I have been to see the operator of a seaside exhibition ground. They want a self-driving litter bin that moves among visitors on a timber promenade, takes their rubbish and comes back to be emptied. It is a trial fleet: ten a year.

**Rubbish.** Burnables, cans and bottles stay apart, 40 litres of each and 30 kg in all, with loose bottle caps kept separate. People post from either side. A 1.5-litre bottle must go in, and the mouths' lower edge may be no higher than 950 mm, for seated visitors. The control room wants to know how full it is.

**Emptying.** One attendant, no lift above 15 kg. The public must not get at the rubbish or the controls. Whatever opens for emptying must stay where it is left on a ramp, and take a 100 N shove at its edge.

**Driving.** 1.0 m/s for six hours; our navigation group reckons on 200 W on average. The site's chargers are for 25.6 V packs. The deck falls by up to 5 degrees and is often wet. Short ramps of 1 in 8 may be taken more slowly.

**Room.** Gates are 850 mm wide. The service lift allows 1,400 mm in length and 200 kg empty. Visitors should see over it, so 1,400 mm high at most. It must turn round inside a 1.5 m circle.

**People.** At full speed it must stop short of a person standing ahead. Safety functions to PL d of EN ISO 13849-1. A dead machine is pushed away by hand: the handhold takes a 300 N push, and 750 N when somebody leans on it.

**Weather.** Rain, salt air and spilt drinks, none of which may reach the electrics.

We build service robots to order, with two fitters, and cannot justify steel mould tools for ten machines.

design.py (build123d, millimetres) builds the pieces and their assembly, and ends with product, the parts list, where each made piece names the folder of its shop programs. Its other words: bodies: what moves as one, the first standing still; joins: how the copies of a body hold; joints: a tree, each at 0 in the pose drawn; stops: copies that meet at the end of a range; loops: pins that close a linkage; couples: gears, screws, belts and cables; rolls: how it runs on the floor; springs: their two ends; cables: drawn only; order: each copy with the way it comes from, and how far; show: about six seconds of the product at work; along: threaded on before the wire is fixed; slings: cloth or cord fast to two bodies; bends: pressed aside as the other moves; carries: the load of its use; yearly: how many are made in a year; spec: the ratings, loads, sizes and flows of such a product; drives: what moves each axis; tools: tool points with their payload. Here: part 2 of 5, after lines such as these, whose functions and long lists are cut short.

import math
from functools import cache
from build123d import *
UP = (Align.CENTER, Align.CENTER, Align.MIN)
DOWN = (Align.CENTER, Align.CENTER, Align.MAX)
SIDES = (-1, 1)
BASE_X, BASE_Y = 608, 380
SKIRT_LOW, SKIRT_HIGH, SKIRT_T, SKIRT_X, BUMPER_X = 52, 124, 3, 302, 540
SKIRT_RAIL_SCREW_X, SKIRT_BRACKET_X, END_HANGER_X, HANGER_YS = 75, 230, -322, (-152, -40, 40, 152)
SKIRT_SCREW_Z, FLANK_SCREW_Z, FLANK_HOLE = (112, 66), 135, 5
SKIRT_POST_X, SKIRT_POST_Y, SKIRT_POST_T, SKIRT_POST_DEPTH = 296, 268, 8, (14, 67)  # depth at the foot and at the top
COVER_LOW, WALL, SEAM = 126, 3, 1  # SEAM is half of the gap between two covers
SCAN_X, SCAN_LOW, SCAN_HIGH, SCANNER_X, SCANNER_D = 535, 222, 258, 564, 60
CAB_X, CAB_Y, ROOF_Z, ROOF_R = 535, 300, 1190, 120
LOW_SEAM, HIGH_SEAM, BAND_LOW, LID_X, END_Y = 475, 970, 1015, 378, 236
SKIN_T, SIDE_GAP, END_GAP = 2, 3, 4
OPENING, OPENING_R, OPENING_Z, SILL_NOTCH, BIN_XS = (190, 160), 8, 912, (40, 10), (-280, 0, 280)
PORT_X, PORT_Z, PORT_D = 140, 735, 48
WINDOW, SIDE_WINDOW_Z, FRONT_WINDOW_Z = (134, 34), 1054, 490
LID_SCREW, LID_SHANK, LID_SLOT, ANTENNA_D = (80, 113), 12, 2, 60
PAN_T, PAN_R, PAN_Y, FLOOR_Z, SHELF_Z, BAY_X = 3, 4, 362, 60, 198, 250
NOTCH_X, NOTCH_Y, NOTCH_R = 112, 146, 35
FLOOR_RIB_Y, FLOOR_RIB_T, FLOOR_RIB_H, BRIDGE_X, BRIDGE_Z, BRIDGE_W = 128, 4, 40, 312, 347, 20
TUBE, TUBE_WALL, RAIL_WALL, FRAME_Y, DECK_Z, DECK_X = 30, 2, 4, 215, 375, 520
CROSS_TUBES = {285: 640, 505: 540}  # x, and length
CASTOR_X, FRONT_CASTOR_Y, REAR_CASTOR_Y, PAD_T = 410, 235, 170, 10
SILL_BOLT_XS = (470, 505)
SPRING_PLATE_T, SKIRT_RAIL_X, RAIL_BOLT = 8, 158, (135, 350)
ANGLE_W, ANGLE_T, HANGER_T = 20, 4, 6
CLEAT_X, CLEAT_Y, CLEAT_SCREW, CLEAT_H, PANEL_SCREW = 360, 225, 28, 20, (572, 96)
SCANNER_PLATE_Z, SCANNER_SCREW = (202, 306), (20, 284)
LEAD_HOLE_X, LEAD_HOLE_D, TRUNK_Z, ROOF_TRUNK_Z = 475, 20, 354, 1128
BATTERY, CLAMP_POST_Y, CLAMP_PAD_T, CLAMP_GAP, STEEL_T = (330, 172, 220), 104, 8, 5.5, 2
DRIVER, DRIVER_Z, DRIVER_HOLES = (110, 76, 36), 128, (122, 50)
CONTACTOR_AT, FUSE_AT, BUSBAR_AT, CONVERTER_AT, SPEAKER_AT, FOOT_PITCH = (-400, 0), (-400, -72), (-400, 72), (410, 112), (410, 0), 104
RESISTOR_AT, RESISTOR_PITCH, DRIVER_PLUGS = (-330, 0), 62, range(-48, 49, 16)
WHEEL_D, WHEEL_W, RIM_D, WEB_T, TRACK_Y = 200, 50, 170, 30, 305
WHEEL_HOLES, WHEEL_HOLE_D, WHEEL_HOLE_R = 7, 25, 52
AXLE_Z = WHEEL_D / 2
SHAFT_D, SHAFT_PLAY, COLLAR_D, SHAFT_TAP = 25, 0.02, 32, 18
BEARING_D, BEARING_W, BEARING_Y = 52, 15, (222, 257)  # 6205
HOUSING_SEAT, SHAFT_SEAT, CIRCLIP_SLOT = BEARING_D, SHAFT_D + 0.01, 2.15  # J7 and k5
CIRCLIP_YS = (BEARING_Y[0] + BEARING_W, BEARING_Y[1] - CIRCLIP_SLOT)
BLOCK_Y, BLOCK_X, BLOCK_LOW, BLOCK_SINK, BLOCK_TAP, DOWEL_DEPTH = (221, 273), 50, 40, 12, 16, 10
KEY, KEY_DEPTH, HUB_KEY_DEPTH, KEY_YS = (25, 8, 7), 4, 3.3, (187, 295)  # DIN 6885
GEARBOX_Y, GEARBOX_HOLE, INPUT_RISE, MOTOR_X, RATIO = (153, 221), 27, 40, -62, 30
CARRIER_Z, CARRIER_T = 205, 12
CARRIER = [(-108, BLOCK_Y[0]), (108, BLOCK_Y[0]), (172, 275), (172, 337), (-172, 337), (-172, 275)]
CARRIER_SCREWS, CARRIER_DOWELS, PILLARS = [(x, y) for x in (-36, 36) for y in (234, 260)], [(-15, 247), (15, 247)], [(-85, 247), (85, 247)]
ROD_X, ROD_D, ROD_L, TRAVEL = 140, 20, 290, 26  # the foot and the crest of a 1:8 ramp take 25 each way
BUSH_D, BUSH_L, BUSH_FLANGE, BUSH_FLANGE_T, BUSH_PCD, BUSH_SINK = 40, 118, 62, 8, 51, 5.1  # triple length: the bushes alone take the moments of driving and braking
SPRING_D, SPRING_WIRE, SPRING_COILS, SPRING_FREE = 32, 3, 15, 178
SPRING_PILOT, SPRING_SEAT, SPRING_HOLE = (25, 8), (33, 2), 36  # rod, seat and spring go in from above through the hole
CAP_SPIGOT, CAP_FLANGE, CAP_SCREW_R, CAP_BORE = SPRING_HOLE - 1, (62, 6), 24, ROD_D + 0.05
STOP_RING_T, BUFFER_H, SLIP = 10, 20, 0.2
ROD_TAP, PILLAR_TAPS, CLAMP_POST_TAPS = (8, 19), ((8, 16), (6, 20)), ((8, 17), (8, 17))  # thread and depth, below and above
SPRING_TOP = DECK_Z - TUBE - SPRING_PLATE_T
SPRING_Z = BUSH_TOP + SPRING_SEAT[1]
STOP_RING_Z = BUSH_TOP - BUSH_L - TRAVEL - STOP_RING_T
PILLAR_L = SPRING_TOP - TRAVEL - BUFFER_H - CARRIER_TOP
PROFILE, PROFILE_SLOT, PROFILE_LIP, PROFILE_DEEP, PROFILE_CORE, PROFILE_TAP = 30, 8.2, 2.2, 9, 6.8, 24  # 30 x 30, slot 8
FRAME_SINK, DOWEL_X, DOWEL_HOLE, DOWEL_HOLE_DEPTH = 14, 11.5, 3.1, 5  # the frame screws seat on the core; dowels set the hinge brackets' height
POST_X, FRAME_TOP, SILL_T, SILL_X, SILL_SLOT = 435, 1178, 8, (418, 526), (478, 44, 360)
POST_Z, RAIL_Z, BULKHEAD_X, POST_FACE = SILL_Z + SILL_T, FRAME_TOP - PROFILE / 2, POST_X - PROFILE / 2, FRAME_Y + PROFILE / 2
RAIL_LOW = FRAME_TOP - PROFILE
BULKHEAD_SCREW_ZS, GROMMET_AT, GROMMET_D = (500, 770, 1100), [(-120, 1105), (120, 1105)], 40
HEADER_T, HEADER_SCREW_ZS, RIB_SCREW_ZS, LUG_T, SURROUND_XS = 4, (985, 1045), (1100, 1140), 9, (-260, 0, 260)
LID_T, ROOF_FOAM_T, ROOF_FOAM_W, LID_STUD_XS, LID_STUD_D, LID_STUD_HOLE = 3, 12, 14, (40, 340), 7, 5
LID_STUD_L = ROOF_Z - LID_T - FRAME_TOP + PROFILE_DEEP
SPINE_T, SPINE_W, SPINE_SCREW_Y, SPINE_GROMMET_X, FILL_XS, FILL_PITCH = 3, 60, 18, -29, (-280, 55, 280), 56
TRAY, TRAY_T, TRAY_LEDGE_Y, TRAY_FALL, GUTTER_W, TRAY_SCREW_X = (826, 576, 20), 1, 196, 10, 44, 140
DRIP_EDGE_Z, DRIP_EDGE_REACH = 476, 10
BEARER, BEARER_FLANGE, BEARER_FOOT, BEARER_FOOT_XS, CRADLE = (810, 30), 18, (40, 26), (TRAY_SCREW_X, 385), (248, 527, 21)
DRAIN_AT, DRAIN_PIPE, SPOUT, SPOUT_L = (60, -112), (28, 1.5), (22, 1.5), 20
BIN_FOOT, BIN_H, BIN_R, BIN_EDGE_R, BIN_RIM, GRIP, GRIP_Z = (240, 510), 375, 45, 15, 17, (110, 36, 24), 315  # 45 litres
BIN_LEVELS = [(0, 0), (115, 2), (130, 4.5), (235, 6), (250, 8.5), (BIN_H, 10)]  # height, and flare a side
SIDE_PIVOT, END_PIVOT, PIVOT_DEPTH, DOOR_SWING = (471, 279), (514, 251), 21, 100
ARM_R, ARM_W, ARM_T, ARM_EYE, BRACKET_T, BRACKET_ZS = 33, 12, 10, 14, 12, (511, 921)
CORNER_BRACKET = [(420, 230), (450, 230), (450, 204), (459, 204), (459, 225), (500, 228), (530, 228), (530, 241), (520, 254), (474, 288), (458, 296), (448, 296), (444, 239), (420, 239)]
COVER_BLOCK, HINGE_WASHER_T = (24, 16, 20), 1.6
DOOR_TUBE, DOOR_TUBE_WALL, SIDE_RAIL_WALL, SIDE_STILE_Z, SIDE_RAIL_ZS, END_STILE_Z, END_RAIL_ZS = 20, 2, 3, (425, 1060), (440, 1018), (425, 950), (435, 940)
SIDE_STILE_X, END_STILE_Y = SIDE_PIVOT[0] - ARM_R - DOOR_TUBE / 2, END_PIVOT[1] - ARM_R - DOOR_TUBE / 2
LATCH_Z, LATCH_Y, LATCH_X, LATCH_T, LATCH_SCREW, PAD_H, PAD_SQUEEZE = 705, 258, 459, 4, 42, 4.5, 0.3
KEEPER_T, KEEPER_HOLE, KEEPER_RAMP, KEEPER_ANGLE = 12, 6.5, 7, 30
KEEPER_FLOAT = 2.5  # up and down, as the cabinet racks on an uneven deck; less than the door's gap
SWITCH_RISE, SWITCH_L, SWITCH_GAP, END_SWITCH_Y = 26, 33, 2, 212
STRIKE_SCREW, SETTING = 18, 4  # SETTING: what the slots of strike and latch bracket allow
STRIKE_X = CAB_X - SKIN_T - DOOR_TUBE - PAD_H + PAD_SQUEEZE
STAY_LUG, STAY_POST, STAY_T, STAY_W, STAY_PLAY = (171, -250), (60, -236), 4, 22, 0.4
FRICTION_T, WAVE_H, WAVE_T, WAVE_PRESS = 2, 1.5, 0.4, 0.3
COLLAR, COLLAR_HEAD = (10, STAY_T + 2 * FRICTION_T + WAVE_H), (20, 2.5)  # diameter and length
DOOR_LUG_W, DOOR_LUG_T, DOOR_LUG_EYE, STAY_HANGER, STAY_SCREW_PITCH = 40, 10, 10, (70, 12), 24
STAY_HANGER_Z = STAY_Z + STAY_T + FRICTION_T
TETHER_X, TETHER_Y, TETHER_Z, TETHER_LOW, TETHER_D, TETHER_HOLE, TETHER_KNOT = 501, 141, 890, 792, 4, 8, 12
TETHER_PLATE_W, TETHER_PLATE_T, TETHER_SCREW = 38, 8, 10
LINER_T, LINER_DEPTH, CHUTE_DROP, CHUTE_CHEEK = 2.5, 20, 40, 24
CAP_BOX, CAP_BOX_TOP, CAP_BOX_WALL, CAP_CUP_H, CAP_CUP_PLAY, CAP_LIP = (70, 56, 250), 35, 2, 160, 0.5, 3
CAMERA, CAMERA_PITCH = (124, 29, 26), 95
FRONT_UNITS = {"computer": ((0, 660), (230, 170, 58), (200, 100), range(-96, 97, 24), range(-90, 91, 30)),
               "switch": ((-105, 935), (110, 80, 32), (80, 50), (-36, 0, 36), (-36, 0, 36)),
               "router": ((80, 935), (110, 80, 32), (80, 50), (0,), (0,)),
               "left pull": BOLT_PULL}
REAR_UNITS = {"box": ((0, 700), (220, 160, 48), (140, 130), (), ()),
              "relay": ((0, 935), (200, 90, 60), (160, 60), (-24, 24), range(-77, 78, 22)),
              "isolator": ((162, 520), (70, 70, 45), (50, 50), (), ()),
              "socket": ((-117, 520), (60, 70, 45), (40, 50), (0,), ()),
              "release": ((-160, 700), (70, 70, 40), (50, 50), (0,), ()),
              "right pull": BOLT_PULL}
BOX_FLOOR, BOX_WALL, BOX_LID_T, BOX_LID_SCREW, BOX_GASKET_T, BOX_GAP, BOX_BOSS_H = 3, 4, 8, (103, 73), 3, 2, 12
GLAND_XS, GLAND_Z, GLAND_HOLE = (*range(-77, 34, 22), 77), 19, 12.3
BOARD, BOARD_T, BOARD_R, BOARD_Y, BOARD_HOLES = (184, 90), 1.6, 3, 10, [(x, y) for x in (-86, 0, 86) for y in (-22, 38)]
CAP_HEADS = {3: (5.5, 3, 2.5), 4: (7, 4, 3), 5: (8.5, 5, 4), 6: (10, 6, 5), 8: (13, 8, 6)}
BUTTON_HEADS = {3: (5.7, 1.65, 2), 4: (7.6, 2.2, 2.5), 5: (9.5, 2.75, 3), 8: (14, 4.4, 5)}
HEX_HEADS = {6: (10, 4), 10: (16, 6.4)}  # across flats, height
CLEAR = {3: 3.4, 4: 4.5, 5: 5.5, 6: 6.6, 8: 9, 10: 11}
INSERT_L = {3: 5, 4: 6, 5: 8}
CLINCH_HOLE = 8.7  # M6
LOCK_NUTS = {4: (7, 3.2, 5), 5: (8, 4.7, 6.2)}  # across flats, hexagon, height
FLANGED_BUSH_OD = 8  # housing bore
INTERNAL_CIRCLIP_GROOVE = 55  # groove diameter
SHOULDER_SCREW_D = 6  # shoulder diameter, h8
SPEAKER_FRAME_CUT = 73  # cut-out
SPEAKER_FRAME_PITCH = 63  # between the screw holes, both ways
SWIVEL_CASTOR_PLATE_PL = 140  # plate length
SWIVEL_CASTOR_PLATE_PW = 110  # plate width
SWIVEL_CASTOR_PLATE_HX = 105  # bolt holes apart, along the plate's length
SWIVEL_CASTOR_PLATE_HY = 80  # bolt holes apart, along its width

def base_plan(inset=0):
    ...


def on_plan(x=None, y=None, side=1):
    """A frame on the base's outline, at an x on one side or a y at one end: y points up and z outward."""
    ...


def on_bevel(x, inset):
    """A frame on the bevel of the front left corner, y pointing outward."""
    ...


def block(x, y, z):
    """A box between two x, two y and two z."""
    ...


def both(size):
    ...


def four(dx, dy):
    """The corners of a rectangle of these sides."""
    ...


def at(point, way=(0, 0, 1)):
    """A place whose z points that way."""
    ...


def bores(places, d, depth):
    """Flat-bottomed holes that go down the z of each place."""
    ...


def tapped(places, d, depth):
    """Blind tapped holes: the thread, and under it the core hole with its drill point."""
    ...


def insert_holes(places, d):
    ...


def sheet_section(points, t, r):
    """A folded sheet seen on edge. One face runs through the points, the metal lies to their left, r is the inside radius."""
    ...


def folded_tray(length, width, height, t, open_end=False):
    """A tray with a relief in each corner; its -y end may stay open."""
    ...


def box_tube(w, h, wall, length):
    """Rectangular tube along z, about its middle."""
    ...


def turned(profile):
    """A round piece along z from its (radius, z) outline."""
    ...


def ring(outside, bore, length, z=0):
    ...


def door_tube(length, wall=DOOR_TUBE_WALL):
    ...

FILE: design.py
def make_end_stile():
    return door_tube(END_STILE_Z[1] - END_STILE_Z[0])


def make_end_rail():
    return door_tube(2 * END_STILE_Y - DOOR_TUBE)


def make_hinge_arm():
    """A swan neck that curls round the edge of the corner cover; x points to the door and y outward."""
    reach = ARM_R + ARM_W
    with BuildPart() as arm:
        with BuildSketch() as outline:
            Circle(reach)
            Circle(ARM_R, mode=Mode.SUBTRACT)
            with Locations((0, PIVOT_DEPTH - SKIN_T - DOOR_TUBE)):
                Rectangle(reach, reach, align=(Align.MIN, Align.MAX), mode=Mode.INTERSECT)
            Rectangle(ARM_W, reach, align=(Align.CENTER, Align.MAX))
            Circle(ARM_EYE / 2)
            fillet(outline.vertices().sort_by_distance((ARM_W / 2, -ARM_R, 0))[0], 5)
            fillet(outline.vertices().sort_by_distance((-ARM_W / 2, -reach, 0))[0], 5)
            Circle(FLANGED_BUSH_OD / 2, mode=Mode.SUBTRACT)
        extrude(amount=ARM_T)
    return arm.part


def stay_span(swing):
    """From the lug of the right door, opened by so much, to the post that its stay slides on."""
    pivot = Vector(SIDE_PIVOT[0], -SIDE_PIVOT[1])
    return Vector(STAY_POST) - pivot - (Vector(STAY_LUG) - pivot).rotate(Axis.Z, swing)


def make_stay():
    """The end of its slot stops a side door."""
    near, far = stay_span(0).length - 5, stay_span(DOOR_SWING).length - STAY_PLAY / 2
    with BuildPart() as stay:
        with BuildSketch():
            with Locations((far / 2, 0)):
                SlotCenterToCenter(far, STAY_W)
            Circle((COLLAR[0] + STAY_PLAY) / 2, mode=Mode.SUBTRACT)
            with Locations(((near + far) / 2, 0)):
                SlotCenterToCenter(far - near, COLLAR[0] + STAY_PLAY, mode=Mode.SUBTRACT)
        extrude(amount=STAY_T)
    return stay.part


def make_stay_collar():
    bore, r, head, length = CLEAR[6] / 2, COLLAR[0] / 2, COLLAR_HEAD[0] / 2, COLLAR[1] + COLLAR_HEAD[1]
    return turned([(bore, 0), (head, 0), (head, COLLAR_HEAD[1]), (r, COLLAR_HEAD[1]), (r, length), (bore, length)])


def make_stay_hanger():
    """Hangs from the side of a top rail; z runs along the rail's slot's normal, and y up from the tapped foot."""
    width, t = STAY_HANGER
    foot = STAY_HANGER_Z
    with BuildPart() as hanger:
        with BuildSketch() as outline:
            Polygon((-15, 0), (15, 0), (width / 2, RAIL_LOW - foot), (width / 2, FRAME_TOP - 2 - foot), (-width / 2, FRAME_TOP - 2 - foot), (-width / 2, RAIL_LOW - foot), align=None)
            fillet(outline.vertices(), 4)
            with Locations((0, RAIL_Z - foot)), GridLocations(STAY_SCREW_PITCH, 0, 3, 1):
                Circle(CLEAR[5] / 2, mode=Mode.SUBTRACT)
        extrude(amount=t)
        add(tapped([at((0, 0, t / 2), (0, -1, 0))], 6, 12), mode=Mode.SUBTRACT)
    return hanger.part


def door_lug(reach, hole):
    """Welded to a door's top rail, which lies at y = -reach; the hole is at the origin."""
    with BuildPart() as lug:
        with BuildSketch() as outline:
            Polygon((-DOOR_LUG_W / 2, -reach), (DOOR_LUG_W / 2, -reach), (DOOR_LUG_EYE, DOOR_LUG_EYE), (-DOOR_LUG_EYE, DOOR_LUG_EYE), align=None)
            fillet(outline.vertices().group_by(Axis.Y)[-1], 6)
            Circle(hole / 2, mode=Mode.SUBTRACT)
        extrude(amount=DOOR_LUG_T)
    return lug.part


def make_stay_lug():
    return door_lug(CAB_Y - SKIN_T - DOOR_TUBE + STAY_LUG[1], 6)


def make_tether_lug():
    return door_lug(CAB_X - SKIN_T - DOOR_TUBE - TETHER_X, TETHER_HOLE)


def make_tether_plate():
    reach = TETHER_X - POST_X
    with BuildPart() as piece:
        with BuildSketch() as outline:
            half = TETHER_PLATE_W / 2
            Polygon((-13, -half), (PROFILE / 2, -half), (reach + 10, -11), (reach + 10, 11), (PROFILE / 2, half), (-13, half), align=None)
            fillet(outline.vertices(), 5)
            for d, places in ((CLEAR[5], [(0, y) for y in both(TETHER_SCREW)]), (TETHER_HOLE, [(reach, 0)])):
                with Locations(*places):
                    Circle(d / 2, mode=Mode.SUBTRACT)
        extrude(amount=TETHER_PLATE_T)
    return piece.part


def make_tether():
    """Knotted behind the plate and above the lug. It hangs slack in the bay, and comes taut when an end door is wide open."""
    sunk = math.sqrt(TETHER_KNOT ** 2 - TETHER_HOLE ** 2) / 2
    start, end = (-POST_FACE - TETHER_PLATE_T - sunk, TETHER_Z), (TETHER_Y, END_RAIL_ZS[1] + DOOR_TUBE / 2 + sunk)
    with BuildPart() as cord:
        with BuildLine(Plane.YZ):
            FilletPolyline(start, (-205, TETHER_Z), (-120, TETHER_LOW), (60, TETHER_LOW), (TETHER_Y, TETHER_Z), end, radius=30)
        with BuildSketch(Plane((0, *start), z_dir=(0, 1, 0))):
            Circle(TETHER_D / 2)
        sweep()
        with Locations((0, *start), (0, *end)):
            Sphere(TETHER_KNOT / 2, rotation=(25, 35, 0))
    return cord.part


def cover_screw_frame():
    return on_bevel(497, WALL + COVER_BLOCK[1] / 2)


def bracket_seats():
    """A screw into each of the post's two outer faces."""
    return [at((POST_X, POST_FACE + LUG_T, 0), (0, 1, 0)), at((POST_X + PROFILE / 2 + LUG_T, FRAME_Y, 0), (1, 0, 0))]


def bracket_dowel():
    return at((POST_X - DOWEL_X, POST_FACE + LUG_T, 0), (0, 1, 0))


def make_corner_bracket():
    with BuildPart() as bracket:
        with BuildSketch() as outline:
            Polygon(*CORNER_BRACKET, align=None)
            fillet([v for v in outline.vertices() if v.X > POST_X and (v.X, v.Y) not in CORNER_BRACKET[1:3]], 4)
            with Locations(SIDE_PIVOT, END_PIVOT):  # H7: a hinge pin's shoulder goes right through
                Circle(SHOULDER_SCREW_D / 2, mode=Mode.SUBTRACT)
            with Locations(cover_screw_frame().origin):
                Circle(5 / 2, mode=Mode.SUBTRACT)  # M5
        extrude(amount=BRACKET_T / 2, both=True)
        add(bores(bracket_seats(), CLEAR[5], LUG_T) + bores([bracket_dowel()], 3, LUG_T), mode=Mode.SUBTRACT)
    return bracket.part


def keeper_ramp():
    """Where the ramp starts and ends, as x and y."""
    tip = POST_FACE + LATCH_T + PAD_H - PAD_SQUEEZE
    return (-KEEPER_RAMP, tip), (0, tip + KEEPER_RAMP / math.tan(math.radians(KEEPER_ANGLE)))


def keeper_slot():
    """The upright slot for the door bolt, seen along x."""
    with BuildSketch() as slot:
        with Locations((LATCH_Y, 0)):
            SlotCenterToCenter(2 * KEEPER_FLOAT, KEEPER_HOLE, rotation=90)
    return slot.sketch


def make_keeper():
    """Its ramp pushes the door bolt back, so that the door latches when it is pushed shut."""
    start, end = keeper_ramp()
    tip, root = start[1], CAB_Y - SKIN_T - DOOR_TUBE
    with BuildPart() as keeper:
        with BuildSketch(Plane.YZ) as outline:
            Polygon((tip, -14), (root, -14), (root, SWITCH_RISE + 8), (tip, SWITCH_RISE + 8), align=None)
            fillet(outline.vertices().group_by(Axis.X)[0], 4)
            add(keeper_slot(), mode=Mode.SUBTRACT)
        extrude(amount=-KEEPER_T)
        with BuildSketch():
            Polygon(start, (0, tip), end, align=None)
        extrude(amount=2 * SWITCH_RISE, both=True, mode=Mode.SUBTRACT)
    return keeper.part


def setting_slots(pitch):
    """For two screws in a post's side; what they hold can be set along x, and up and down in the post's slot."""
    with BuildSketch(Plane.XZ) as slots:
        with Locations(*[(POST_X, z) for z in both(pitch)]):
            SlotCenterToCenter(SETTING, CLEAR[5])
    return slots.sketch


def make_latch_bracket():
    with BuildPart() as bracket:
        with BuildSketch():
            add(sheet_section([(BULKHEAD_X + 2, POST_FACE), (LATCH_X, POST_FACE), (LATCH_X, LATCH_Y + 16)], LATCH_T, LATCH_T))
        extrude(amount=LATCH_SCREW + 10, both=True)
        extrude(setting_slots(LATCH_SCREW), amount=CAB_Y, both=True, mode=Mode.SUBTRACT)
        add(bores([at((LATCH_X, LATCH_Y, 0), (1, 0, 0))], 12, LATCH_T), mode=Mode.SUBTRACT)  # M12 x 1.5
        add(bores([at((LATCH_X, LATCH_Y, SWITCH_RISE), (1, 0, 0))], 8, LATCH_T), mode=Mode.SUBTRACT)  # M8 x 1
    return bracket.part


def make_strike():
    with BuildPart() as strike:
        with BuildSketch():
            add(sheet_section([(BULKHEAD_X + 2, -POST_FACE - LATCH_T), (STRIKE_X, -POST_FACE - LATCH_T), (STRIKE_X, -END_STILE_Y + 4)], LATCH_T, LATCH_T))
        extrude(amount=SWITCH_RISE + 10, both=True)
        extrude(setting_slots(STRIKE_SCREW), amount=CAB_Y, both=True, mode=Mode.SUBTRACT)
        add(bores([at((STRIKE_X, -END_SWITCH_Y, SWITCH_RISE), (1, 0, 0))], 8, LATCH_T), mode=Mode.SUBTRACT)  # M8 x 1
    return strike.part


def make_opening_liner():
    with BuildPart() as liner:
        for grow, depth in ((8, LINER_T), (LINER_T, LINER_DEPTH)):
            with BuildSketch():
                RectangleRounded(OPENING[0] + 2 * grow, OPENING[1] + 2 * grow, OPENING_R + grow)
                RectangleRounded(*OPENING, OPENING_R, mode=Mode.SUBTRACT)
            extrude(amount=-depth)
        with BuildSketch(Plane((0, -OPENING[1] / 2, -LINER_DEPTH), x_dir=(1, 0, 0), z_dir=(0, -1, 0))):
            RectangleRounded(SILL_NOTCH[0], 2 * SILL_NOTCH[1], 6)
        extrude(amount=LINER_T, mode=Mode.SUBTRACT)
    return liner.part


def chute_slope():
    """The chute's sliding face from its brow: y runs down it at 45 degrees, and z stands on it."""
    return Plane((0, -OPENING[1] / 2 - LINER_T, -LINER_DEPTH - 2), x_dir=(1, 0, 0), z_dir=(0, 1, -1))


def make_chute():
    """Bonded under a liner's sill; between its cheeks it leads the litter over the bin's rim"""
    slope, half = chute_slope(), OPENING[0] / 2 + 1
    _, sill, brow = slope.origin
    length = CHUTE_DROP * math.sqrt(2)
    with BuildPart() as chute:
        with BuildSketch(Plane.YZ):
            add(sheet_section([(sill - CHUTE_DROP, brow - CHUTE_DROP), (sill, brow), (sill, -LINER_T - 0.5)], SKIN_T, SKIN_T))
        extrude(amount=half - SKIN_T, both=True)
        with BuildSketch(Plane(slope.from_local_coords((0, length, 0)), slope.x_dir, -slope.y_dir)):
            add(sheet_section([(half, CHUTE_CHEEK), (half, 0), (-half, 0), (-half, CHUTE_CHEEK)], SKIN_T, SKIN_T))
        extrude(amount=length - 3 * SKIN_T)
    return chute.part


def cap_section(inset, level):
    """The cap box from above, less inset; its round back lies between the corners of two bins."""
    width, deep, _ = CAP_BOX
    with BuildSketch(Plane((0, level, -deep / 2), x_dir=(1, 0, 0), z_dir=(0, -1, 0))) as section:
        Rectangle(width - 2 * inset, deep - 2 * inset)
        fillet(section.vertices().group_by(Axis.Y)[0], width / 2 - 1 - inset)
        fillet(section.vertices().group_by(Axis.Y)[-1], 6 - inset)
    return section.sketch


def cap_floor():
    return CAP_BOX_TOP - CAP_BOX[2] + CAP_BOX_WALL


def make_cap_cup():
    """Stands in the cap box behind a lip, and is lifted out by its finger hole; 47 deep inside, so that a cap can tumble."""
    inset, top = CAP_BOX_WALL + CAP_CUP_PLAY, cap_floor() + CAP_CUP_H
    with BuildPart() as cup:
        extrude(cap_section(inset, top), amount=CAP_CUP_H)
        extrude(cap_section(inset + CAP_BOX_WALL, top), amount=CAP_CUP_H - CAP_BOX_WALL, mode=Mode.SUBTRACT)
        add(bores([at((0, top - 18, -CAP_BOX[1]), (0, 0, -1))], 22, 10), mode=Mode.SUBTRACT)
    return cup.part


def make_cap_box():
    """Its throat is as narrow as the cup's inside, so that no cap lands on the cup's rim."""
    width, deep, height = CAP_BOX
    throat, room = 2 * CAP_BOX_WALL + CAP_CUP_PLAY, CAP_CUP_H + 2 * CAP_LIP
    with BuildPart() as box:
        extrude(cap_section(0, CAP_BOX_TOP), amount=height)
        extrude(cap_section(throat, CAP_BOX_TOP), amount=height - CAP_BOX_WALL, mode=Mode.SUBTRACT)
        extrude(cap_section(CAP_BOX_WALL, cap_floor() + room), amount=room, mode=Mode.SUBTRACT)
        add(block(both(width), (cap_floor() + CAP_LIP, cap_floor() + room), (-deep, width / 2 - deep)), mode=Mode.SUBTRACT)
        Cylinder(PORT_D / 2 - 0.3, SKIN_T, align=UP)
        add(bores([Pos(0, 0, SKIN_T)], PORT_D - 5, SKIN_T + throat + 1), mode=Mode.SUBTRACT)
    return box.part


def make_camera_holder():
    depth = CAMERA[2] - 1
    with BuildPart() as holder:
        with BuildSketch(Plane.XY.offset(SKIN_T)):
            SlotOverall(WINDOW[0] - 0.6, WINDOW[1] - 0.6)
        extrude(amount=-SKIN_T - depth - WALL)
        with BuildSketch():
            RectangleRounded(WINDOW[0] + 16, WINDOW[1] + 10, 8)
        extrude(amount=-WALL)
        with BuildSketch(Plane.XY.offset(-depth)):
            SlotOverall(CAMERA[0] + 0.6, CAMERA[1] + 0.6)
        extrude(amount=2 * depth, mode=Mode.SUBTRACT)
        add(bores([Pos(x, 0, -depth) for x in both(CAMERA_PITCH / 2)], CLEAR[4], WALL), mode=Mode.SUBTRACT)
        add(bores([Pos(0, 0, -depth)], 16, WALL), mode=Mode.SUBTRACT)
    return holder.part


# ======================================================================== Chassis
CASTORS = [(CASTOR_X, FRONT_CASTOR_Y), (CASTOR_X, -FRONT_CASTOR_Y), (-CASTOR_X, REAR_CASTOR_Y), (-CASTOR_X, -REAR_CASTOR_Y)]
CASTOR_HOLES = four(SWIVEL_CASTOR_PLATE_HX, SWIVEL_CASTOR_PLATE_HY)


def cleat_frames(side):
    """The two flank cleats of one side, and its two corner cleats."""
    return [on_plan(x=x, side=side) for x in both(CLEAT_X)], [on_plan(y=side * CLEAT_Y, side=end) for end in SIDES]


def cleat_seats(side):
    return [frame.from_local_coords((0, SHELF_Z, -CLEAT_SCREW)) for frames in cleat_frames(side) for frame in frames]


def foot_holes(*units):
    return [(x + dx, y) for x, y in units for dx in both(FOOT_PITCH / 2)]


def resistor_holes(x=0, y=0):
    return [(x, y + dy) for dy in both(RESISTOR_PITCH / 2)]


def make_chassis_pan():
    x, low, high = BAY_X + PAN_T, FLOOR_Z - PAN_T, SHELF_Z - PAN_T
    with BuildPart() as pan:
        with BuildSketch(Plane.XZ):
            add(sheet_section([(-BASE_X, high), (-x, high), (-x, low), (x, low), (x, high), (BASE_X, high)], PAN_T, PAN_R))
        extrude(amount=PAN_Y, both=True)
        with BuildSketch():
            add(base_plan(8))
        extrude(amount=SHELF_Z, mode=Mode.INTERSECT)
        with BuildSketch():
            with Locations(*[(0, y) for y in both(NOTCH_Y + 150)]):
                RectangleRounded(2 * NOTCH_X, 300, NOTCH_R)
            holes = {
                CLEAR[10]: [(cx + dx, cy + dy) for cx, cy in CASTORS for dx, dy in CASTOR_HOLES],
                CLEAR[8]: four(2 * ROD_X, 2 * TRACK_Y) + [(0, y) for y in both(CLAMP_POST_Y)],
                CLEAR[5]: [(p.X, p.Y) for side in SIDES for p in cleat_seats(side)] + four(2 * PANEL_SCREW[0], 2 * PANEL_SCREW[1]) + foot_holes(CONTACTOR_AT, FUSE_AT, BUSBAR_AT, CONVERTER_AT),
                CLEAR[4]: four(2 * RAIL_BOLT[0], 2 * RAIL_BOLT[1]),
                DRAIN_PIPE[0] + 0.4: [DRAIN_AT],
                3: [(SPEAKER_AT[0] + dx, SPEAKER_AT[1] + dy) for dx, dy in four(SPEAKER_FRAME_PITCH, SPEAKER_FRAME_PITCH)] + resistor_holes(*RESISTOR_AT),
                SPEAKER_FRAME_CUT: [SPEAKER_AT],
                LEAD_HOLE_D: [(LEAD_HOLE_X, 0)],  # lead of the safety edge
            }
            for d, places in holes.items():
                with Locations(*places):
                    Circle(d / 2)
        extrude(amount=SHELF_Z, mode=Mode.SUBTRACT)
        with BuildSketch(Plane.YZ):
            with Locations(*[(y, DRIVER_Z + z) for y, z in four(*DRIVER_HOLES)]):
                Circle(CLEAR[4] / 2)
        extrude(amount=x, both=True, mode=Mode.SUBTRACT)
    return pan.part


def make_floor_rib():
    """Stiffens the floor beside a wheel's notch; its lower corners clear the pan's bends."""
    with BuildPart() as rib:
        with BuildSketch() as outline:
            Rectangle(2 * BAY_X, FLOOR_RIB_H, align=(Align.CENTER, Align.MIN))
            chamfer(outline.vertices().group_by(Axis.Y)[0], 2 * PAN_R)
        extrude(amount=FLOOR_RIB_T / 2, both=True)
    return rib.part


def make_cable_bridge():
    """The leads that run under the drip tray lie on it, and are tied through its slots."""
    with BuildPart() as bridge:
        with BuildSketch():
            Rectangle(BRIDGE_W, 2 * FRAME_Y - TUBE)
            with GridLocations(0, 22, 1, 17):
                SlotOverall(9, 4, mode=Mode.SUBTRACT)
        extrude(amount=PAN_T)
    return bridge.part


def make_inner_cross_tube():
    return box_tube(TUBE, TUBE, TUBE_WALL, CROSS_TUBES[min(CROSS_TUBES)])


def make_outer_cross_tube():
    return box_tube(TUBE, TUBE, TUBE_WALL, CROSS_TUBES[max(CROSS_TUBES)])


def make_leg():
    return box_tube(TUBE, TUBE, TUBE_WALL, DECK_Z - SHELF_Z - 2 * TUBE)


def make_deck_rail():
    with BuildPart() as rail:
        add(box_tube(TUBE, TUBE, RAIL_WALL, 2 * DECK_X))
        add(bores([at((0, TUBE / 2, z), (0, 1, 0)) for z in both(TRAY_SCREW_X)], 4, RAIL_WALL), mode=Mode.SUBTRACT)
    return rail.part


def plate(size, t, holes, r=6):
    """A flat plate about the origin; holes maps each diameter to its places."""
    with BuildPart() as piece:
        with BuildSketch():
            RectangleRounded(*size, r)
            for d, places in holes.items():
                with Locations(*places):
                    Circle(d / 2, mode=Mode.SUBTRACT)
        extrude(amount=t)
    return piece.part


def make_castor_pad():
    with BuildPart() as pad:
        add(plate((SWIVEL_CASTOR_PLATE_PL, SWIVEL_CASTOR_PLATE_PW), PAD_T, {10: CASTOR_HOLES}, 12))
        with BuildSketch():
            RectangleRounded(76, 56, 15)
        extrude(amount=PAD_T, mode=Mode.SUBTRACT)
    return pad.part


def make_sill_pad():
    pitch = SILL_BOLT_XS[1] - SILL_BOLT_XS[0]
    return plate((pitch + 26, TUBE - 6), PAD_T, {8: [(x, 0) for x in both(pitch / 2)]}, 4)


def cap_screws():
    return [(0, y) for y in both(CAP_SCREW_R)]


def make_spring_plate():
    tip = TRACK_Y + CAP_SCREW_R + 11
    with BuildPart() as piece:
        with BuildSketch() as outline:
            Polygon((-ROD_X - 16, FRAME_Y - 10), (ROD_X + 16, FRAME_Y - 10), (ROD_X + 34, tip), (-ROD_X - 34, tip), align=None)
            with Locations((0, tip)):
                RectangleRounded(2 * ROD_X - 60, 138, 25, mode=Mode.SUBTRACT)
            fillet([v for v in outline.vertices() if v.Y > tip - 1], 20)
            with Locations(*[(x, TRACK_Y) for x in both(ROD_X)]):
                Circle(SPRING_HOLE / 2, mode=Mode.SUBTRACT)
                with Locations(*cap_screws()):
                    Circle(6 / 2, mode=Mode.SUBTRACT)  # M6
        extrude(amount=SPRING_PLATE_T)
    return piece.part


def skirt_angle(points, t, width, holes):
    """An angle behind the skirt, in the frame of on_plan, with M4 holes."""
    with BuildPart() as angle:
        with BuildSketch(Plane.YZ):
            add(sheet_section(points, t, t))
        extrude(amount=width / 2, both=True)
        add(bores([Pos(x, y, 0) for x, y in holes], 4, SKIRT_T + t + 1), mode=Mode.SUBTRACT)
    return angle.part


def make_skirt_hanger():
    top = SHELF_Z - PAN_T
    return skirt_angle([(top, -46), (top, -SKIRT_T), (SKIRT_LOW + 6, -SKIRT_T)], HANGER_T, ANGLE_W, [(0, z) for z in SKIRT_SCREW_Z])


def skirt_post_tap():
    return at((0, SKIRT_SCREW_Z[0], -SKIRT_T))


def make_skirt_post():
    """Stands on edge behind a skirt's end at the wheel arch, outside the castor's swing, and reaches under a cross tube."""
    (foot, head), low, top = SKIRT_POST_DEPTH, SKIRT_LOW + 4, SHELF_Z - PAN_T
    with BuildPart() as post:
        with BuildSketch(Plane.YZ) as outline:
            Polygon((low, -SKIRT_T), (low, -SKIRT_T - foot), (SKIRT_SCREW_Z[0] - 12, -SKIRT_T - foot), (top - 8, -SKIRT_T - head), (top, -SKIRT_T - head), (top, -SKIRT_T), align=None)
            fillet([v for v in outline.vertices() if v.Y < -SKIRT_T and v.X < top], 6)
        extrude(amount=SKIRT_POST_T / 2, both=True)
        add(tapped([skirt_post_tap()], 4, 8), mode=Mode.SUBTRACT)
    return post.part


def flank_angle(width, xs):
    """Its foot lies under the floor; it holds the side skirt and the lower edge of the cover."""
    sole = FLOOR_Z - PAN_T - ANGLE_T
    return skirt_angle([(FLANK_SCREW_Z + 8, -SKIRT_T), (sole, -SKIRT_T), (sole, -42)], ANGLE_T, width, [(x, z) for x in xs for z in (SKIRT_SCREW_Z[1], FLANK_SCREW_Z)])


def make_skirt_bracket():
    return flank_angle(ANGLE_W, [0])


def make_skirt_rail():
    with BuildPart() as rail:
        add(flank_angle(2 * SKIRT_RAIL_X, both(SKIRT_RAIL_SCREW_X)))
        add(bores([at((x, FLOOR_Z - PAN_T, RAIL_BOLT[1] - BASE_Y), (0, 1, 0)) for x in both(RAIL_BOLT[0])], 4, ANGLE_T), mode=Mode.SUBTRACT)
    return rail.part


def make_scanner_plate():
    low, high = SCANNER_PLATE_Z
    z = SCANNER_SCREW[1] - (low + high) / 2
    return plate((SCANNER_D + 20, high - low), PAN_T, {CLEAR[5]: [(x, z) for x in both(SCANNER_SCREW[0])], 18: [(0, z)]})


def make_battery_tray():
    return folded_tray(BATTERY[0] + 4 * STEEL_T, BATTERY[1] + 4 * STEEL_T, 28, STEEL_T)


def tapped_bar(d, length, low_tap, high_tap):
    """A chamfered bar along z with a tapped hole (size, depth) in each end."""
    r = d / 2
    with BuildPart() as bar:
        add(turned([(0, 0), (r - 0.8, 0), (r, 0.8), (r, length - 0.8), (r - 0.8, length), (0, length)]))
        add(tapped([Rot(180, 0, 0)], *low_tap) + tapped([Pos(0, 0, length)], *high_tap), mode=Mode.SUBTRACT)
    return bar.part


def make_clamp_post():
    return tapped_bar(16, STEEL_T + BATTERY[2] + CLAMP_GAP, *CLAMP_POST_TAPS)


def make_clamp_bar():
    with BuildPart() as bar:
        with BuildSketch(Plane.XZ):
            add(sheet_section([(-35, 18), (-35, 0), (35, 0), (35, 18)], PAN_T, PAN_T))
        extrude(amount=CLAMP_POST_Y + 15, both=True)
        add(bores([Pos(0, y, PAN_T) for y in both(CLAMP_POST_Y)], CLEAR[8], PAN_T), mode=Mode.SUBTRACT)
        add(bores([Pos(0, y, PAN_T) for y in both(26)], 3, PAN_T), mode=Mode.SUBTRACT)
    return bar.part


def make_clamp_pad():
    """Foam, drawn as cut: the bar squeezes it by 30%."""
    return plate((56, BATTERY[1] - 10), CLAMP_PAD_T, {8: [(0, y) for y in both(26)]})


# ======================================================================== Drive unit; drawn for the left side
def block_window():
    with BuildSketch() as window:
        with Locations((0, 58)):
            RectangleRounded(68, 32, 10)
    return window.sketch


def make_bearing_block():
    y0, y1 = BLOCK_Y
    top = CARRIER_Z - AXLE_Z
    with BuildPart() as piece:
        with BuildSketch(Plane.XZ.offset(-y1)):
            Polygon((-BLOCK_X, -BLOCK_LOW), (BLOCK_X, -BLOCK_LOW), (BLOCK_X, top), (-BLOCK_X, top), align=None)
            Circle(HOUSING_SEAT / 2, mode=Mode.SUBTRACT)  # one bore for both 6205 bearings
            with Locations(*four(2 * GEARBOX_HOLE, 2 * GEARBOX_HOLE)):
                Circle(CLEAR[6] / 2, mode=Mode.SUBTRACT)
            add(block_window(), mode=Mode.SUBTRACT)
        extrude(amount=y1 - y0)
        chamfer([e for e in piece.edges().filter_by(GeomType.CIRCLE) if math.isclose(e.radius, HOUSING_SEAT / 2)], 0.5)
        add(bores([at((0, y, 0), (0, -1, 0)) for y in CIRCLIP_YS], INTERNAL_CIRCLIP_GROOVE, CIRCLIP_SLOT), mode=Mode.SUBTRACT)  # DIN 472
        add(bores([at((x, y1, z), (0, 1, 0)) for x, z in four(2 * GEARBOX_HOLE, 2 * GEARBOX_HOLE)], 12, BLOCK_SINK), mode=Mode.SUBTRACT)
        add(tapped([Pos(x, y, top) for x, y in CARRIER_SCREWS], 8, BLOCK_TAP), mode=Mode.SUBTRACT)
        add(bores([Pos(x, y, top) for x, y in CARRIER_DOWELS], 6, DOWEL_DEPTH), mode=Mode.SUBTRACT)
    return piece.part


def bush_screws():
    return [(x + dx, TRACK_Y + dy) for x in both(ROD_X) for dx, dy in four(BUSH_PCD / math.sqrt(2), BUSH_PCD / math.sqrt(2))]


def make_carrier():
    with BuildPart() as carrier:
        with BuildSketch() as outline:
            Polygon(*CARRIER, align=None)
            fillet(outline.vertices(), 15)
            with Locations((0, TRACK_Y - 2)):
                RectangleRounded(170, 36, 12, mode=Mode.SUBTRACT)
            for d, places in ((BUSH_D, [(x, TRACK_Y) for x in both(ROD_X)]), (5, bush_screws()), (CLEAR[8], CARRIER_SCREWS + PILLARS), (6, CARRIER_DOWELS)):
                with Locations(*places):
                    Circle(d / 2, mode=Mode.SUBTRACT)
        extrude(amount=CARRIER_T)
        chamfer([e for e in carrier.edges().group_by(Axis.Z)[-1].filter_by(GeomType.CIRCLE) if math.isclose(e.radius, BUSH_D / 2)], 0.5)
    return carrier.part

def shaft_profile():
    """Gearbox end, the two bearing seats (k5), collar and wheel end."""
    slide, seat, collar = (SHAFT_D - SHAFT_PLAY) / 2, SHAFT_SEAT / 2, COLLAR_D / 2
    start, step, face = GEARBOX_Y[0], BEARING_Y[1] + BEARING_W, TRACK_Y - WHEEL_W / 2
    end = face + WEB_T - 0.5
    return [(0, start), (slide - 1, start), (slide, start + 1), (slide, BEARING_Y[0] - 1), (seat, BEARING_Y[0]), (seat, step), (collar, step), (collar, face), (slide, face), (slide, end - 1), (slide - 1, end), (0, end)]


def make_wheel_shaft():
    profile = shaft_profile()
    with BuildPart() as shaft:
        add(turned(profile))
        add(tapped([at((0, 0, profile[0][1]), (0, 0, -1)), Pos(0, 0, profile[-1][1])], 8, SHAFT_TAP), mode=Mode.SUBTRACT)
        with BuildSketch(Plane.YZ.offset(SHAFT_D / 2 - KEY_DEPTH)):
            with Locations(*[(0, z) for z in KEY_YS]):
                SlotOverall(*KEY[:2], rotation=90)
        extrude(amount=KEY_DEPTH, mode=Mode.SUBTRACT)
    return shaft.part


def keyway(z0, z1):
    return block((0, SHAFT_D / 2 + HUB_KEY_DEPTH), both(KEY[1] / 2), (z0, z1))


def make_bearing_spacer():
    return ring(COLLAR_D - 1, SHAFT_D + SLIP, BEARING_Y[1] - BEARING_Y[0] - BEARING_W)


def make_shaft_washer():
    return ring(34, CLEAR[8], 4)


def wheel_profile():
    bore, rim, dish = SHAFT_D / 2, RIM_D / 2, RIM_D / 2 - 8
    return [(bore, 1), (bore + 1, 0), (rim - 1, 0), (rim, 1), (rim, WHEEL_W - 1), (rim - 1, WHEEL_W), (dish, WHEEL_W), (dish - 5, WEB_T), (bore, WEB_T)]


def make_wheel_centre():
    with BuildPart() as wheel:
        add(turned(wheel_profile()))
        add(keyway(0, WEB_T), mode=Mode.SUBTRACT)
        with PolarLocations(WHEEL_HOLE_R, WHEEL_HOLES):
            Cylinder(WHEEL_HOLE_D / 2, WEB_T, align=UP, mode=Mode.SUBTRACT)
    return wheel.part


def make_guide_rod():
    return tapped_bar(ROD_D, ROD_L, ROD_TAP, ROD_TAP)


def make_spring():
    return ring(SPRING_D, SPRING_D - 2 * SPRING_WIRE, SPRING_TOP - SPRING_Z)


def spring_pilot(z):
    """The outline of the pilot that centres a spring's end at that height."""
    r, length = SPRING_PILOT[0] / 2, SPRING_PILOT[1]
    return [(r, z), (r, z + length - 0.8), (r - 0.8, z + length)]


def spring_seat_profile():
    r, t = SPRING_SEAT[0] / 2, SPRING_SEAT[1]
    return [(ROD_D / 2 + SLIP, 0), (r, 0), (r, t), *spring_pilot(t), (ROD_D / 2 + SLIP, t + SPRING_PILOT[1])]


def make_spring_seat():
    return turned(spring_seat_profile())


def spring_cap_profile():
    r, t, spigot = CAP_FLANGE[0] / 2, CAP_FLANGE[1], CAP_SPIGOT / 2
    seat = t + SPRING_PLATE_T
    return [(CAP_BORE / 2, 0), (r, 0), (r, t), (spigot, t), (spigot, seat - 0.8), (spigot - 0.8, seat), *spring_pilot(seat), (CAP_BORE / 2, seat + SPRING_PILOT[1])]


def make_spring_cap():
    """Two long bolts, threaded to the head, draw it down on the spring. The rod slides in its bore, so the height of the weldment doesn't matter."""
    with BuildPart() as cap:
        add(turned(spring_cap_profile()))
        add(bores([Pos(x, y, CAP_FLANGE[1]) for x, y in cap_screws()], CLEAR[6], CAP_FLANGE[1]), mode=Mode.SUBTRACT)
    return cap.part


def make_stop_collar():
    return ring(30, ROD_D + SLIP, STOP_RING_Z - FLOOR_Z)


def make_stop_ring():
    return ring(36, ROD_D - 0.4, STOP_RING_T)


def make_buffer_pillar():
    return tapped_bar(20, PILLAR_L, *PILLAR_TAPS)


# ======================================================================== Cabinet frame
def profile_section():
    half, lip = PROFILE / 2, PROFILE / 2 - PROFILE_LIP
    slot = [(PROFILE_SLOT / 2, half), (PROFILE_SLOT / 2, lip), (8.25, lip), (8.25, half - 4.5), (3.75, half - PROFILE_DEEP)]
    with BuildSketch() as section:
        RectangleRounded(PROFILE, PROFILE, 2)
        Circle(PROFILE_CORE / 2, mode=Mode.SUBTRACT)
        with PolarLocations(0, 4):
            Polygon(*slot[::-1], *[(-x, y) for x, y in slot], align=None, mode=Mode.SUBTRACT)
    return section.sketch


def cross_seats(zs):
    return [at((PROFILE / 2, 0, z), (1, 0, 0)) for z in zs]


def profile_bar(length, tapped_ends, cross_holes, sunk=True):
    """Slotted profile along z from 0, with M8 in the ends named and holes along x for the joining screws, whose heads are sunk to the core."""
    with BuildPart() as bar:
        extrude(profile_section(), amount=length)
        add(bores([at((0, 0, z), (0, 0, 1 if z else -1)) for z in tapped_ends], 8, PROFILE_TAP), mode=Mode.SUBTRACT)
        add(bores(cross_seats(cross_holes), PROFILE_SLOT, PROFILE), mode=Mode.SUBTRACT)
        if sunk:
            add(bores(cross_seats(cross_holes), FRAME_SINK, PROFILE_DEEP), mode=Mode.SUBTRACT)
    return bar.part


def post_dowel_seats():
    return [at((-DOWEL_X, side * PROFILE / 2, z - POST_Z), (0, side, 0)) for side in SIDES for z in BRACKET_ZS]


def make_post():
    with BuildPart() as post:
        add(profile_bar(FRAME_TOP - POST_Z, [0], [RAIL_Z - POST_Z]))
        add(bores(post_dowel_seats(), DOWEL_HOLE, DOWEL_HOLE_DEPTH), mode=Mode.SUBTRACT)
    return post.part


def rail_stud_seats():
    return [at((0, PROFILE / 2, BULKHEAD_X + end * x), (0, 1, 0)) for end in SIDES for x in LID_STUD_XS]


def make_top_rail():
    with BuildPart() as rail:
        add(profile_bar(2 * BULKHEAD_X, [0, 2 * BULKHEAD_X], [BULKHEAD_X + x for x in (-LID_X, 0, LID_X)]))
        add(bores(rail_stud_seats(), LID_STUD_HOLE, PROFILE), mode=Mode.SUBTRACT)
    return rail.part


def make_cross_rail():
    length = 2 * FRAME_Y - PROFILE
    return profile_bar(length, [0, length], [length / 2], sunk=False)


def make_sill():
    x, *slot = SILL_SLOT
    with BuildPart() as sill:
        with BuildSketch():
            with Locations((sum(SILL_X) / 2, 0)):
                RectangleRounded(SILL_X[1] - SILL_X[0], 2 * POST_FACE + 4, 6)
            with Locations((x, 0)):
                SlotOverall(slot[1], slot[0], rotation=90, mode=Mode.SUBTRACT)
            with Locations(*[(x, y) for x in (POST_X, *SILL_BOLT_XS) for y in both(FRAME_Y)]):
                Circle(CLEAR[8] / 2, mode=Mode.SUBTRACT)
        extrude(amount=SILL_T)
    return sill.part


def unit_screws(units):
    return [(x + dx, y + dy) for (x, y), _, pitch, *_ in units.values() for dx, dy in four(*pitch)]


def bulkhead(units):
    """Seen from its bay: x across, y up."""
    with BuildPart() as sheet:
        with BuildSketch():
            with Locations((0, POST_Z)):
                RectangleRounded(2 * POST_FACE, RAIL_LOW - 2 - POST_Z, 4, align=(Align.CENTER, Align.MIN))
            for d, places in ((CLEAR[5], [(x, y) for x in both(FRAME_Y) for y in BULKHEAD_SCREW_ZS]), (CLEAR[4], unit_screws(units)), (GROMMET_D, GROMMET_AT)):
                with Locations(*places):
                    Circle(d / 2, mode=Mode.SUBTRACT)
        extrude(amount=-SKIN_T)
    return sheet.part


def make_front_bulkhead():
    return bulkhead(FRONT_UNITS)


def make_rear_bulkhead():
    return bulkhead(REAR_UNITS)


def make_drip_edge():
    """Bonded to a bulkhead; what runs down it drops inside the tray's end."""
    x = BULKHEAD_X - SKIN_T
    with BuildPart() as edge:
        with BuildSketch(Plane.XZ):
            add(sheet_section([(x - DRIP_EDGE_REACH, DRIP_EDGE_Z - DRIP_EDGE_REACH), (x, DRIP_EDGE_Z), (x, DRIP_EDGE_Z + 12)], TRAY_T, TRAY_T))
        extrude(amount=POST_FACE, both=True)
    return edge.part


def make_roof_spine():
    x, y = LID_SCREW
    with BuildPart() as spine:
        with BuildSketch():
            RectangleRounded(2 * LID_X + PROFILE, SPINE_W, 8)
            SlotCenterToCenter(2 * math.hypot(x, y), 36, rotation=math.degrees(math.atan2(y, x)))
            holes = {CLINCH_HOLE: [(x, y), (-x, -y)], CLEAR[8]: [(0, 0)], CLEAR[5]: [(LID_X, SPINE_SCREW_Y), (-LID_X, -SPINE_SCREW_Y)], 3: [(x + dx, 0) for x in FILL_XS for dx in both(FILL_PITCH / 2)], LEAD_HOLE_D: [(SPINE_GROMMET_X, 0)]}
            for d, places in holes.items():
                with Locations(*places):
                    Circle(d / 2, mode=Mode.SUBTRACT)
        extrude(amount=-SPINE_T)
    return spine.part


def tray_section():
    """Two ledges lie on the deck rails; between them the floor falls to a gutter."""
    y, rim = TRAY[1] / 2, TRAY[2]
    gutter = [(DRAIN_AT[1] + dy, -TRAY_FALL) for dy in both(GUTTER_W / 2)]
    return sheet_section([(-y, rim), (-y, 0), (-TRAY_LEDGE_Y, 0), *gutter, (TRAY_LEDGE_Y, 0), (y, 0), (y, rim)], TRAY_T, 3 * TRAY_T)


def make_drip_tray():
    with BuildPart() as tray:
        with BuildSketch(Plane.YZ):
            add(tray_section())
        extrude(amount=TRAY[0] / 2, both=True)
        add(bores([Pos(x, y, TRAY_T) for x, y in four(2 * TRAY_SCREW_X, 2 * FRAME_Y)], CLEAR[4], TRAY_T), mode=Mode.SUBTRACT)
        add(bores([Pos(*DRAIN_AT, TRAY_T - TRAY_FALL)], SPOUT[0] - 2 * SPOUT[1], TRAY_T), mode=Mode.SUBTRACT)
    return tray.part


def make_tray_end():
    """TIG-welded all along the tray's end, which it closes."""
    y, rim = TRAY[1] / 2, TRAY[2]
    gutter = [(DRAIN_AT[1] + dy, -TRAY_FALL) for dy in both(GUTTER_W / 2)]
    with BuildPart() as end:
        with BuildSketch(Plane.YZ) as outline:
            Polygon((-y, rim), (-y, 0), (-TRAY_LEDGE_Y, 0), *gutter, (TRAY_LEDGE_Y, 0), (y, 0), (y, rim), align=None)
            fillet([v for v in outline.vertices() if abs(v.X) > TRAY_LEDGE_Y + 1], 4 * TRAY_T)
        extrude(amount=TRAY_T / 2, both=True)
    return end.part


def make_spout():
    """Always open; it hangs loose in the drain pipe, so the tray is free after a short lift."""
    d, wall = SPOUT
    return ring(d, d - 2 * wall, SPOUT_L)


def make_drain_pipe():
    """Welded in the chassis; it takes what the tray catches past the battery and through the floor."""
    d, wall = DRAIN_PIPE
    return ring(d, d - 2 * wall, DECK_Z - TRAY_FALL - SPOUT_L / 2 - SKIRT_LOW)


def make_bearer():
    """An open section on four feet: liquid runs under it, and a cloth reaches all of it."""
    (length, height), (foot_w, foot_l), web = BEARER, BEARER_FOOT, FRAME_Y - TUBE / 2
    feet = sorted(end * x for end in SIDES for x in BEARER_FOOT_XS)
    with BuildPart() as bearer:
        with BuildSketch(Plane.YZ):
            add(sheet_section([(web - BEARER_FLANGE, height - STEEL_T), (web, height - STEEL_T), (web, 0), (web + foot_l, 0)], STEEL_T, STEEL_T))
        extrude(amount=length / 2, both=True)
        for a, b in zip(feet, feet[1:]):
            add(block((a + foot_w / 2, b - foot_w / 2), (web, web + foot_l), (0, 10)), mode=Mode.SUBTRACT)
        add(bores([Pos(x, FRAME_Y, STEEL_T) for x in both(TRAY_SCREW_X)], CLEAR[4], STEEL_T), mode=Mode.SUBTRACT)
    return bearer.part


def make_cradle():
    return folded_tray(*CRADLE, TRAY_T, open_end=True)


@cache
def bin_body(inset=0):
    """The bin as moulded, shut at the top; its two steps stiffen the walls, and each end has a recess for a hand."""
    width, height, depth = GRIP
    floor = BIN_FOOT[1] / 2 + BIN_LEVELS[-1][1] - depth - inset
    with BuildPart() as grip:
        with BuildSketch(Plane.XZ.offset(floor)):
            with Locations((0, GRIP_Z)):
                RectangleRounded(width + 2 * inset, height + 2 * inset, 12 + inset)
        extrude(amount=2 * depth, taper=-3)
        fillet(grip.faces().sort_by(Axis.Y)[-1].edges(), 6 + inset)
    with BuildPart() as body:
        for z, flare in BIN_LEVELS:
            with BuildSketch(Plane.XY.offset(min(max(z, inset), BIN_H - inset))):
                RectangleRounded(*[size + 2 * (flare - inset) for size in BIN_FOOT], BIN_R + flare - inset)
        loft(ruled=True)
        fillet(body.edges().group_by(Axis.Z)[0] + body.edges().group_by(Axis.Z)[-1], BIN_EDGE_R - inset)
        with PolarLocations(0, 2):
            add(grip.part, mode=Mode.SUBTRACT)
        fillet([e for e in body.edges(Select.LAST) if abs(e.center().Y) > floor + depth - 4 and abs(e.center().Z - GRIP_Z) < height and abs(e.center().X) < width / 2 + 8], 6 - inset)
    return body.part


def bin_mouth():
    with BuildSketch() as mouth:
        RectangleRounded(*[size + 2 * (BIN_LEVELS[-1][1] - BIN_RIM) for size in BIN_FOOT], BIN_R + BIN_LEVELS[-1][1] - BIN_RIM)
    return mouth.sketch


def make_bin():
    with BuildPart() as piece:
        add(bin_body())
        add(bin_body(WALL), mode=Mode.SUBTRACT)
        with BuildSketch(Plane.XY.offset(BIN_H)):
            add(bin_mouth())
        extrude(amount=-2 * WALL, mode=Mode.SUBTRACT)
    return piece.part


# ======================================================================== Control box
def box_lid_screws():
    return four(2 * BOX_LID_SCREW[0], 2 * BOX_LID_SCREW[1])


def box_room():
    length, width, _ = REAR_UNITS["box"][1]
    with BuildSketch() as room:
        Rectangle(length - 2 * BOX_WALL, width - 2 * BOX_WALL)
        with Locations(*box_lid_screws()):
            RectangleRounded(14, 14, 4, mode=Mode.SUBTRACT)
    return room.sketch


def gland_seats():
    return [at((x, -REAR_UNITS["box"][1][1] / 2, GLAND_Z), (0, -1, 0)) for x in GLAND_XS]


def make_control_box():
    _, (length, width, height), pitch, *_ = REAR_UNITS["box"]
    with BuildPart() as box:
        add(plate((length, width), height, {}))
        with BuildSketch(Plane.XY.offset(BOX_FLOOR)):
            add(box_room())
        extrude(amount=height, mode=Mode.SUBTRACT)
        with Locations(*[(x, y + BOARD_Y) for x, y in BOARD_HOLES]):
            Cylinder(4, BOX_BOSS_H, align=UP)
        with Locations(*four(*pitch)):
            Cylinder(6, BOX_BOSS_H - 1, align=UP)
        with Locations(*box_lid_screws()):  # the lid seats on these, and squeezes its gasket by a third
            Cylinder(4, height + BOX_GAP, align=UP)
        add(insert_holes([Pos(x, y + BOARD_Y, BOX_BOSS_H) for x, y in BOARD_HOLES], 3), mode=Mode.SUBTRACT)
        add(insert_holes([Pos(x, y, height + BOX_GAP) for x, y in box_lid_screws()] + [at((x, y, 0), (0, 0, -1)) for x, y in four(*pitch)], 4), mode=Mode.SUBTRACT)
        add(bores(gland_seats(), GLAND_HOLE, BOX_WALL), mode=Mode.SUBTRACT)  # for M12 glands
    return box.part


def make_box_lid():
    return plate(REAR_UNITS["box"][1][:2], BOX_LID_T, {CLEAR[4]: box_lid_screws()})


def make_box_gasket():
    with BuildPart() as gasket:
        add(plate(REAR_UNITS["box"][1][:2], BOX_GASKET_T, {8.2: box_lid_screws()}))
        extrude(box_room(), amount=BOX_GASKET_T, dir=(0, 0, 1), mode=Mode.SUBTRACT)
    return gasket.part


def make_power_board():
    return plate(BOARD, BOARD_T, {3.2: BOARD_HOLES}, BOARD_R)


# ======================================================================== Standard parts
def socket_screw(d, length, head, key, height):
    with BuildPart() as screw:
        add(turned([(0, -length), (0.4 * d, -length), (d / 2, 0.1 * d - length), (d / 2, 0), *head, (0, height)]))
        with BuildSketch(Plane.XY.offset(height)):
            RegularPolygon(key / 2, 6, major_radius=False)
        extrude(amount=-0.55 * height, mode=Mode.SUBTRACT)
    return screw.part


def make_cap_screw(d, length):
    across, height, key = CAP_HEADS[d]
    return socket_screw(d, length, [(across / 2, 0), (across / 2, 0.9 * height), (0.45 * across, height)], key, height)


def make_button_screw(d, length):
    across, height, key = BUTTON_HEADS[d]
    return socket_screw(d, length, [(across / 2, 0), (across / 2, 0.15 * height), (0.45 * across, 0.4 * height), (0.33 * across, 0.75 * height), (0.6 * key, height)], key, height)


def make_hex_bolt(d, length):
    flats, height = HEX_HEADS[d]
    with BuildPart() as bolt:
        with BuildSketch():
            RegularPolygon(flats / 2, 6, major_radius=False)
        extrude(amount=height)
        Cylinder(d / 2, length, align=DOWN)
    return bolt.part


def make_insert(d):
    return ring(d + 1, d, INSERT_L[d], -INSERT_L[d])


def make_lock_nut(d):
    flats, hexagon, height = LOCK_NUTS[d]
    with BuildPart() as nut:
        with BuildSketch():
            RegularPolygon(flats / 2, 6, major_radius=False)
        extrude(amount=hexagon)
        Cylinder(0.45 * flats, height, align=UP)
        Cylinder(d / 2, height, align=UP, mode=Mode.SUBTRACT)
    return nut.part


def make_switch_nut():
    with BuildPart() as nut:
        with BuildSketch():
            RegularPolygon(6.5, 6, major_radius=False)
            Circle(4, mode=Mode.SUBTRACT)
        extrude(amount=4)
    return nut.part


def make_sealing_washer():
    return ring(9, 4.3, 0.8)


def make_hinge_washer():
    return ring(12, 6.4, HINGE_WASHER_T)


def make_friction_washer():
    return ring(20, 10.5, FRICTION_T)


def make_wave_washer():
    """Its bow is drawn a little into the nylon washer that it presses on."""
    with BuildPart() as washer:
        with BuildSketch(Plane.XZ):
            with BuildLine():
                low, high = (ThreePointArc((-10, z), (0, z + WAVE_H + WAVE_PRESS - WAVE_T), (10, z)) for z in (-WAVE_PRESS, WAVE_T - WAVE_PRESS))
                for end in (0, 1):
                    Line(low @ end, high @ end)
            make_face()
        extrude(amount=11, both=True)
        add(ring(19.8, 10.5, 4 * WAVE_H, -WAVE_H), mode=Mode.INTERSECT)
    return washer.part


def make_lid_stud():
    with BuildPart() as stud:
        Cylinder(LID_STUD_D / 2, LID_STUD_L, align=UP)
        chamfer(stud.edges().sort_by(Axis.Z)[0], 0.3)
        add(bores([at((0, 0, 0), (0, 0, -1))], 4, 12), mode=Mode.SUBTRACT)
    return stud.part


def make_clinch_nut():
    return turned([(3, -0.9), (CLINCH_HOLE / 2, -0.9), (CLINCH_HOLE / 2, 0), (5.5, 0), (5.5, 4), (3, 4)])


def make_dowel(d, length):
    c = min(0.5, d / 10)
    return turned([(0, 0), (d / 2 - c, 0), (d / 2, c), (d / 2, length - c), (d / 2 - c, length), (0, length)])


def make_slot_nut():
    """Its sprung ball presses on the slot's floor, and keeps it where it is pushed to."""
    with BuildPart() as nut:
        with BuildSketch(Plane.YZ):
            Polygon((-6.5, 0), (-6.5, -3), (-4, -5.5), (4, -5.5), (6.5, -3), (6.5, 0), (3.9, 0), (3.9, 1.5), (-3.9, 1.5), (-3.9, 0), align=None)
        extrude(amount=8, both=True)
        with Locations((5.5, 0, PROFILE_LIP - PROFILE_DEEP + 2)):
            Sphere(2)
        Cylinder(2.5, 20, mode=Mode.SUBTRACT)
    return nut.part


def make_inner_ring():
    return ring(33.6, SHAFT_D, BEARING_W)


def make_outer_ring():
    return ring(BEARING_D, 34, BEARING_W)


def make_key():
    with BuildPart() as key:
        with BuildSketch():
            SlotOverall(*KEY[:2])
        extrude(amount=KEY[2])
    return key.part


def make_door_pad():
    return turned([(0, -PAD_H), (4.2, -PAD_H), (5, 0), (0, 0)])


def make_gland():
    with BuildPart() as gland:
        add(turned([(3.3, -8), (6, -8), (6, 5.5), (8.4, 5.5), (8.4, 16), (6, 22), (3.3, 22)]))
        with BuildSketch():
            RegularPolygon(7.5, 6, major_radius=False)
            Circle(3.3, mode=Mode.SUBTRACT)
        extrude(amount=3.5)
    return gland.part


def make_grommet(hole, bore, t):
    r = hole / 2
    return turned([(bore / 2, -t - 2), (r + 2.5, -t - 2), (r + 2.5, -t), (r, -t), (r, 0), (r + 2.5, 0), (r + 2.5, 2), (bore / 2, 2)])


def make_sill_edging():
    _, width, length = SILL_SLOT
    with BuildPart() as edging:
        for grow, low, high, mode in ((5, -1.5, SILL_T + 1.5, Mode.ADD), (-1.5, -1.5, SILL_T + 1.5, Mode.SUBTRACT)):
            with BuildSketch(Plane.XY.offset(low)):
                SlotOverall(length + 2 * grow, width + 2 * grow, rotation=90)
            extrude(amount=high - low, mode=mode)
        with BuildSketch():
            Rectangle(2 * width, 2 * length)
            SlotOverall(length, width, rotation=90, mode=Mode.SUBTRACT)
        extrude(amount=SILL_T, mode=Mode.SUBTRACT)
    return edging.part
